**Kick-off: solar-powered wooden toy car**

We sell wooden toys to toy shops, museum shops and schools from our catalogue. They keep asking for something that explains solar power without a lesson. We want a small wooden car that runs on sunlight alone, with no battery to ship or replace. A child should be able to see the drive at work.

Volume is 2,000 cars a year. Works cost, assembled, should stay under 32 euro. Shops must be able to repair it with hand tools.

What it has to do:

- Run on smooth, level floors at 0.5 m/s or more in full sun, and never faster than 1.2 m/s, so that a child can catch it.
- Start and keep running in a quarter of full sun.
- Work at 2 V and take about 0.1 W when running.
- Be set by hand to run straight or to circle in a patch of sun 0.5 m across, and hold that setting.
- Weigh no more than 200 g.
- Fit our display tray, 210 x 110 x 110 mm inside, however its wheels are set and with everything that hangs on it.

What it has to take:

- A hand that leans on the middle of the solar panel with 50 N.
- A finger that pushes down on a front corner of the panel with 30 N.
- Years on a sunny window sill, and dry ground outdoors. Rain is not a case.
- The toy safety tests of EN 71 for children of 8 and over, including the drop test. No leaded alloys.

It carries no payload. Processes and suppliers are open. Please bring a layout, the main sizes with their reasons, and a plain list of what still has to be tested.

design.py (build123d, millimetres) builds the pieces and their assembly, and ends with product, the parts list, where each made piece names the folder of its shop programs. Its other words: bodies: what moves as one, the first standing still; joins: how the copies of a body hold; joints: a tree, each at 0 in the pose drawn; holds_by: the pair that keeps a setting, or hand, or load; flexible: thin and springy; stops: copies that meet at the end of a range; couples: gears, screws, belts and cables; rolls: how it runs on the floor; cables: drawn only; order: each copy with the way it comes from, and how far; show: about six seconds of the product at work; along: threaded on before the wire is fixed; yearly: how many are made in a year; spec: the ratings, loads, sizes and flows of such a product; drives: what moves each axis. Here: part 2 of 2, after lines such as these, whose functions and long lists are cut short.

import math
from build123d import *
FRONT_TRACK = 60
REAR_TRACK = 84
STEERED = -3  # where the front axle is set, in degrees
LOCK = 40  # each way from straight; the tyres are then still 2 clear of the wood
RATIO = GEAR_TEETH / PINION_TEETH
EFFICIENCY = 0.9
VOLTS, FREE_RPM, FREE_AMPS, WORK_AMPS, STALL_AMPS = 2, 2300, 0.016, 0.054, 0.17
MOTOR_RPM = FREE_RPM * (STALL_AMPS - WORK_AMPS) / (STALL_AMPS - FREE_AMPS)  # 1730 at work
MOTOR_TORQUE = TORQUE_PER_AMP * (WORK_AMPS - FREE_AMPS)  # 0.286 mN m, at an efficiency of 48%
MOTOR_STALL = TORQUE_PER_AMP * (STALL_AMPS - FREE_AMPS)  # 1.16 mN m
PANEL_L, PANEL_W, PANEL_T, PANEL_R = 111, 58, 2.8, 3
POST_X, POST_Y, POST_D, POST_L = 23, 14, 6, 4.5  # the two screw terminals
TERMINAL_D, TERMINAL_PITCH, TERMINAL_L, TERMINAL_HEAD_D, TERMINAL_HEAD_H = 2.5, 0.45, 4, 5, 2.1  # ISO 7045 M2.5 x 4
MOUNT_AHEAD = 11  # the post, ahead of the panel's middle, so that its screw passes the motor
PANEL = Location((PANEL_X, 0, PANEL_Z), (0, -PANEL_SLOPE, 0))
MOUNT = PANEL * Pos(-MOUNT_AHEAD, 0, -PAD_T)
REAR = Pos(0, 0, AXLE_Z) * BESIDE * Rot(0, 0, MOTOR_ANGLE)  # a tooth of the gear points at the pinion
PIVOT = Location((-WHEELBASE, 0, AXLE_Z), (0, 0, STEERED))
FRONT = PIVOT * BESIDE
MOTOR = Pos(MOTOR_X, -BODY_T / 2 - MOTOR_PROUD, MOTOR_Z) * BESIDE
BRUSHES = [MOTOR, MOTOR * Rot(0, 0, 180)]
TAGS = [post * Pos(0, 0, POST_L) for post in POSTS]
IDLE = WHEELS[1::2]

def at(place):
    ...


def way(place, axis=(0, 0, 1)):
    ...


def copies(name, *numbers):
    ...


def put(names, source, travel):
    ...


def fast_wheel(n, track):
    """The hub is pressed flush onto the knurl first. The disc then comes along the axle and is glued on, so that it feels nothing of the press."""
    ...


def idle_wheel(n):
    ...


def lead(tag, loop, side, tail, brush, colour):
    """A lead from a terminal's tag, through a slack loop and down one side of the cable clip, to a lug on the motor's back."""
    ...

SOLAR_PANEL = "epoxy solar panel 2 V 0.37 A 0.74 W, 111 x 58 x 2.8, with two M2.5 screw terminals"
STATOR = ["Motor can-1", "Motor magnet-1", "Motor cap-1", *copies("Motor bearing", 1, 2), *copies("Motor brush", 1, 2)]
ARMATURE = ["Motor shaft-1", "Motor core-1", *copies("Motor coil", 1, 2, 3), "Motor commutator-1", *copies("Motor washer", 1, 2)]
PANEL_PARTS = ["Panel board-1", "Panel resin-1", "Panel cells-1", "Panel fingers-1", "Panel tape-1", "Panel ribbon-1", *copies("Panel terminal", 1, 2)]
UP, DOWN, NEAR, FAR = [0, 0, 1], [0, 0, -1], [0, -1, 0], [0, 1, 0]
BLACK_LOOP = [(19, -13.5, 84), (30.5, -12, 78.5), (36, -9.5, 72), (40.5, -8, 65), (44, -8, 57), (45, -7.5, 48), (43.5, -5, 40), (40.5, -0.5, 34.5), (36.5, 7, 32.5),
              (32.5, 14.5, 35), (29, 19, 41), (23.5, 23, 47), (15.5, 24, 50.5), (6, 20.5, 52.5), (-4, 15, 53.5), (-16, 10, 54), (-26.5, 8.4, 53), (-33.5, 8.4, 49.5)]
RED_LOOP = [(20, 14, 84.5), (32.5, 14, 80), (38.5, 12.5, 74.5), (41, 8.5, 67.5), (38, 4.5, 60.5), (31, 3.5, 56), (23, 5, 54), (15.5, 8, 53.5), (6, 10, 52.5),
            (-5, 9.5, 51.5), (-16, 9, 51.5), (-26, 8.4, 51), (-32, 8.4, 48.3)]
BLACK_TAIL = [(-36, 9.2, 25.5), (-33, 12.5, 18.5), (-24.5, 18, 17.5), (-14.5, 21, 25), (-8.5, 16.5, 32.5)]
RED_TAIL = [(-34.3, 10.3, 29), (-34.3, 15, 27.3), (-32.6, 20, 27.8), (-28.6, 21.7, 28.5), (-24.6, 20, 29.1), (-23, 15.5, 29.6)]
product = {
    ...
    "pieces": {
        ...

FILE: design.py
        "Panel tape": {"bought": SOLAR_PANEL, "material": "PET", "finish": "#1c1e1a plastic", "grams": 0.03},
        "Panel ribbon": {"bought": SOLAR_PANEL, "material": "tinned copper", "finish": "tinned", "grams": 0.4},
        "Panel terminal": {"bought": SOLAR_PANEL, "material": "brass", "finish": "brass", "grams": 0.9,
                           "threads": [{"male": False, "d": TERMINAL_D, "pitch": TERMINAL_PITCH, "from": [0, 0, POST_L], "to": [0, 0, 0]}]},
    },
    "bodies": {
        "chassis": ["Body-1"],
        "front beam": ["Kingpin-1", "Kingpin clip-1", "Front tube-1"],
        # Washers and sleeves float on their axles, and are counted as turning with them
        "front axle": ["Front axle-1", *copies("Thrust washer", 1, 2), *copies("Front sleeve", 1, 2), "Hub bush-1", "Wheel disc-1", "Tyre-1", "Axle clip-1"],
        "front idler": ["Hub bush-2", "Wheel disc-2", "Tyre-2"],
        "rear axle": ["Rear axle-1", "Spur gear-1", *copies("Thrust washer", 3, 4), *copies("Rear sleeve", 1, 2), "Hub bush-3", "Wheel disc-3", "Tyre-3", "Axle clip-2"],
        "rear idler": ["Hub bush-4", "Wheel disc-4", "Tyre-4"],
        "rotor": [*ARMATURE, "Pinion-1"],
    },
    "joins": [
        ["Gear lid-1", "Gear case-1", "glue"],  # clear and free of solvent, which would craze the polycarbonate
        ["Front tube-1", "Kingpin-1", "glue"],  # retaining compound, centred in a jig
        ["Rear tube-1", "Rear hanger-1", "glue"],  # retaining compound, set in a jig
        ["Motor can-1", "Body-1", "glue"],  # dabs of contact cement, so that it can be pushed out from the far side
        ["Pinion-1", "Motor shaft-1", "press"],
        ["Spur gear-1", "Rear axle-1", "press"],
        ["Hub bush-1", "Front axle-1", "press"],
        ["Hub bush-3", "Rear axle-1", "press"],
        *([f"Hub bush-{n}", f"Wheel disc-{n}", "glue"] for n in (1, 2, 3, 4)),  # clear, elastic and free of solvent; the flat carries the torque
        *([f"Tyre-{n}", f"Wheel disc-{n}", "press"] for n in (1, 2, 3, 4)),  # stretched into the groove
        *([f"Panel {layer}-1", "Panel resin-1", "glue"] for layer in ("cells", "tape")),  # cast in the resin
        ["Panel fingers-1", "Panel cells-1", "glue"],  # fired onto the silicon
        *([f"Panel terminal-{n}", "Panel ribbon-1", "solder"] for n in (1, 2)),
        ["Adhesive pad-1", "Panel mount-1", "glue"],
        ["Panel board-1", "Adhesive pad-1", "glue"],
    ],
    "joints": [
        {"name": "rear axle", "type": "hinge", "on": "chassis", "moves": "rear axle", "at": at(REAR), "axis": NEAR},
        {"name": "motor shaft", "type": "hinge", "on": "chassis", "moves": "rotor", "at": at(MOTOR), "axis": NEAR},
        {"name": "steering", "type": "hinge", "on": "chassis", "moves": "front beam", "at": at(PIVOT), "axis": UP,
         "range": [-LOCK - STEERED, LOCK - STEERED], "holds_by": ["Friction ring-1", "Kingpin-1"]},
        {"name": "front axle", "type": "hinge", "on": "front beam", "moves": "front axle", "at": at(FRONT), "axis": way(FRONT)},
        # Each idler runs on its axle, and its angle is counted from what carries that axle
        {"name": "front idler", "type": "hinge", "on": "front beam", "moves": "front idler", "at": at(IDLE[0]), "axis": way(FRONT)},
        {"name": "rear idler", "type": "hinge", "on": "chassis", "moves": "rear idler", "at": at(IDLE[1]), "axis": NEAR},
    ],
    "stops": [{"joint": "steering", "at": lock - STEERED, "between": ["Front tube-1", "Pivot bush-1"]} for lock in (-LOCK, LOCK)],
    "couples": [{"follows": "motor shaft", "drive": "rear axle", "ratio": -RATIO, "between": ["Pinion-1", "Spur gear-1"]}],
    "drives": [{"joint": "rear axle", "by": ["Motor can-1", "Motor shaft-1"], "brake": False,
                "rated": MOTOR_TORQUE * RATIO * EFFICIENCY, "peak": MOTOR_STALL * RATIO * EFFICIENCY, "speed": MOTOR_RPM / RATIO * 360 / 60}],
    "rolls": {"along": [-1, 0, 0], "wheels": [["front axle", "Tyre-1"], ["front idler", "Tyre-2"], ["rear axle", "Tyre-3"], ["rear idler", "Tyre-4"]], "driven_by": "rear axle"},
    # One rail: the panel, 2 V and 0.37 A in full sun. It feeds the motor directly, 54 mA at work and 0.17 A at stall.
    # Plus terminal, red lead, front lug, brushes and coils, rear lug, black lead, minus terminal; both leads are 0.25 mm2.
    # There is no driver, cell, brake, encoder or switch: shade stops the car, and swapped leads reverse it.
    "cables": [lead(TAGS[0], BLACK_LOOP, 1, BLACK_TAIL, BRUSHES[0], "black plastic"), lead(TAGS[1], RED_LOOP, -1, RED_TAIL, BRUSHES[1], "#8c1c28 plastic")],
    "order": [
        {"put": ["Body-1"]},
        {"group": "front beam", "steps": [{"put": ["Kingpin-1"]}, put(["Friction ring-1"], UP, 12), put(["Pivot bush-1"], UP, 15),
                                          put(["Kingpin clip-1"], way(PIVOT, (-1, 0, 0)), 8), put(["Front tube-1"], way(FRONT), 25)]},
        put(["@front beam"], DOWN, 12),
        put(["Short screw-1"], DOWN, 16),
        {"group": "motor", "steps": [{"put": STATOR + ARMATURE}, put(["Pinion-1"], NEAR, 10)]},  # flush, with the shaft's far end backed
        put(["@motor"], NEAR, 20),
        {"group": "rear bearing", "steps": [{"put": ["Rear hanger-1"]}, put(["Rear tube-1"], NEAR, 30)]},
        put(["@rear bearing"], DOWN, 10),
        put(["Wood screw-1"], DOWN, 22),
        {"group": "driven axle", "steps": [{"put": ["Rear axle-1"]}, put(["Rear sleeve-1"], NEAR, 30), *fast_wheel(3, REAR_TRACK),
                                           put(["Gear lid-1"], FAR, 75), put(["Spur gear-1"], FAR, 70), put(["Thrust washer-3"], FAR, 65),
                                           put(["Gear case-1"], FAR, 70)]},
        put(["@driven axle"], NEAR, 70),
        put(copies("Short screw", 2, 3), NEAR, 50),
        put(["Thrust washer-4"], FAR, 32),
        put(["Rear sleeve-2"], FAR, 32),
        *idle_wheel(4),
        put(["Axle clip-2"], way(IDLE[1], (-1, 0, 0)), 6),
        {"group": "free axle", "steps": [{"put": ["Front axle-1"]}, *fast_wheel(1, FRONT_TRACK),
                                         put(["Front sleeve-1"], way(IDLE[0]), 65), put(["Thrust washer-1"], way(IDLE[0]), 55)]},
        put(["@free axle"], way(FRONT), 55),
        put(["Thrust washer-2"], way(IDLE[0]), 20),
        put(["Front sleeve-2"], way(IDLE[0]), 20),
        *idle_wheel(2),
        put(["Axle clip-1"], way(IDLE[0], (-1, 0, 0)), 6),
        put(["Cable clip-1"], FAR, 10),
        put(["Clip washer-1"], FAR, 10),
        put(["Short screw-4"], FAR, 16),
        put(["Panel mount-1"], way(MOUNT), 10),
        put(["Screw washer-1"], way(MOUNT), 25),
        put(["Wood screw-2"], way(MOUNT), 42),
        put(["Adhesive pad-1"], way(MOUNT), 10),
        {"group": "panel", "steps": [{"put": PANEL_PARTS}, put(copies("Solder tag", 1, 2), way(TAGS[0]), 10), put(copies("Terminal screw", 1, 2), way(TAGS[0]), 12)]},
        put(["@panel"], way(PANEL), 20),
    ],
    "show": [
        {"move": {"rear axle": 720}, "seconds": 2.5, "steady": True},
        {"move": {"steering": LOCK - STEERED}, "seconds": 0.8},
        {"move": {"steering": -LOCK - STEERED}, "seconds": 1},
        {"move": {"steering": -STEERED}, "seconds": 0.6},
        {"move": {"rear axle": 1200}, "seconds": 1.6, "steady": True},
    ],
    # It carries no payload; the loads are a hand that leans on the panel over its post and a finger on a corner of the panel.
    "spec": {"grams": 158, "size": [160, 85, 80], "volts": VOLTS, "watts": 0.1,
             "loads": [{"on": "Panel resin-1", "newtons": 50, "way": DOWN, "at": at(PANEL * Pos(-MOUNT_AHEAD, 0, PANEL_T))},
                       {"on": "Panel resin-1", "newtons": 30, "way": DOWN, "at": at(PANEL * Pos(PANEL_R - PANEL_L / 2, PANEL_R - PANEL_W / 2, PANEL_T))}]},
}
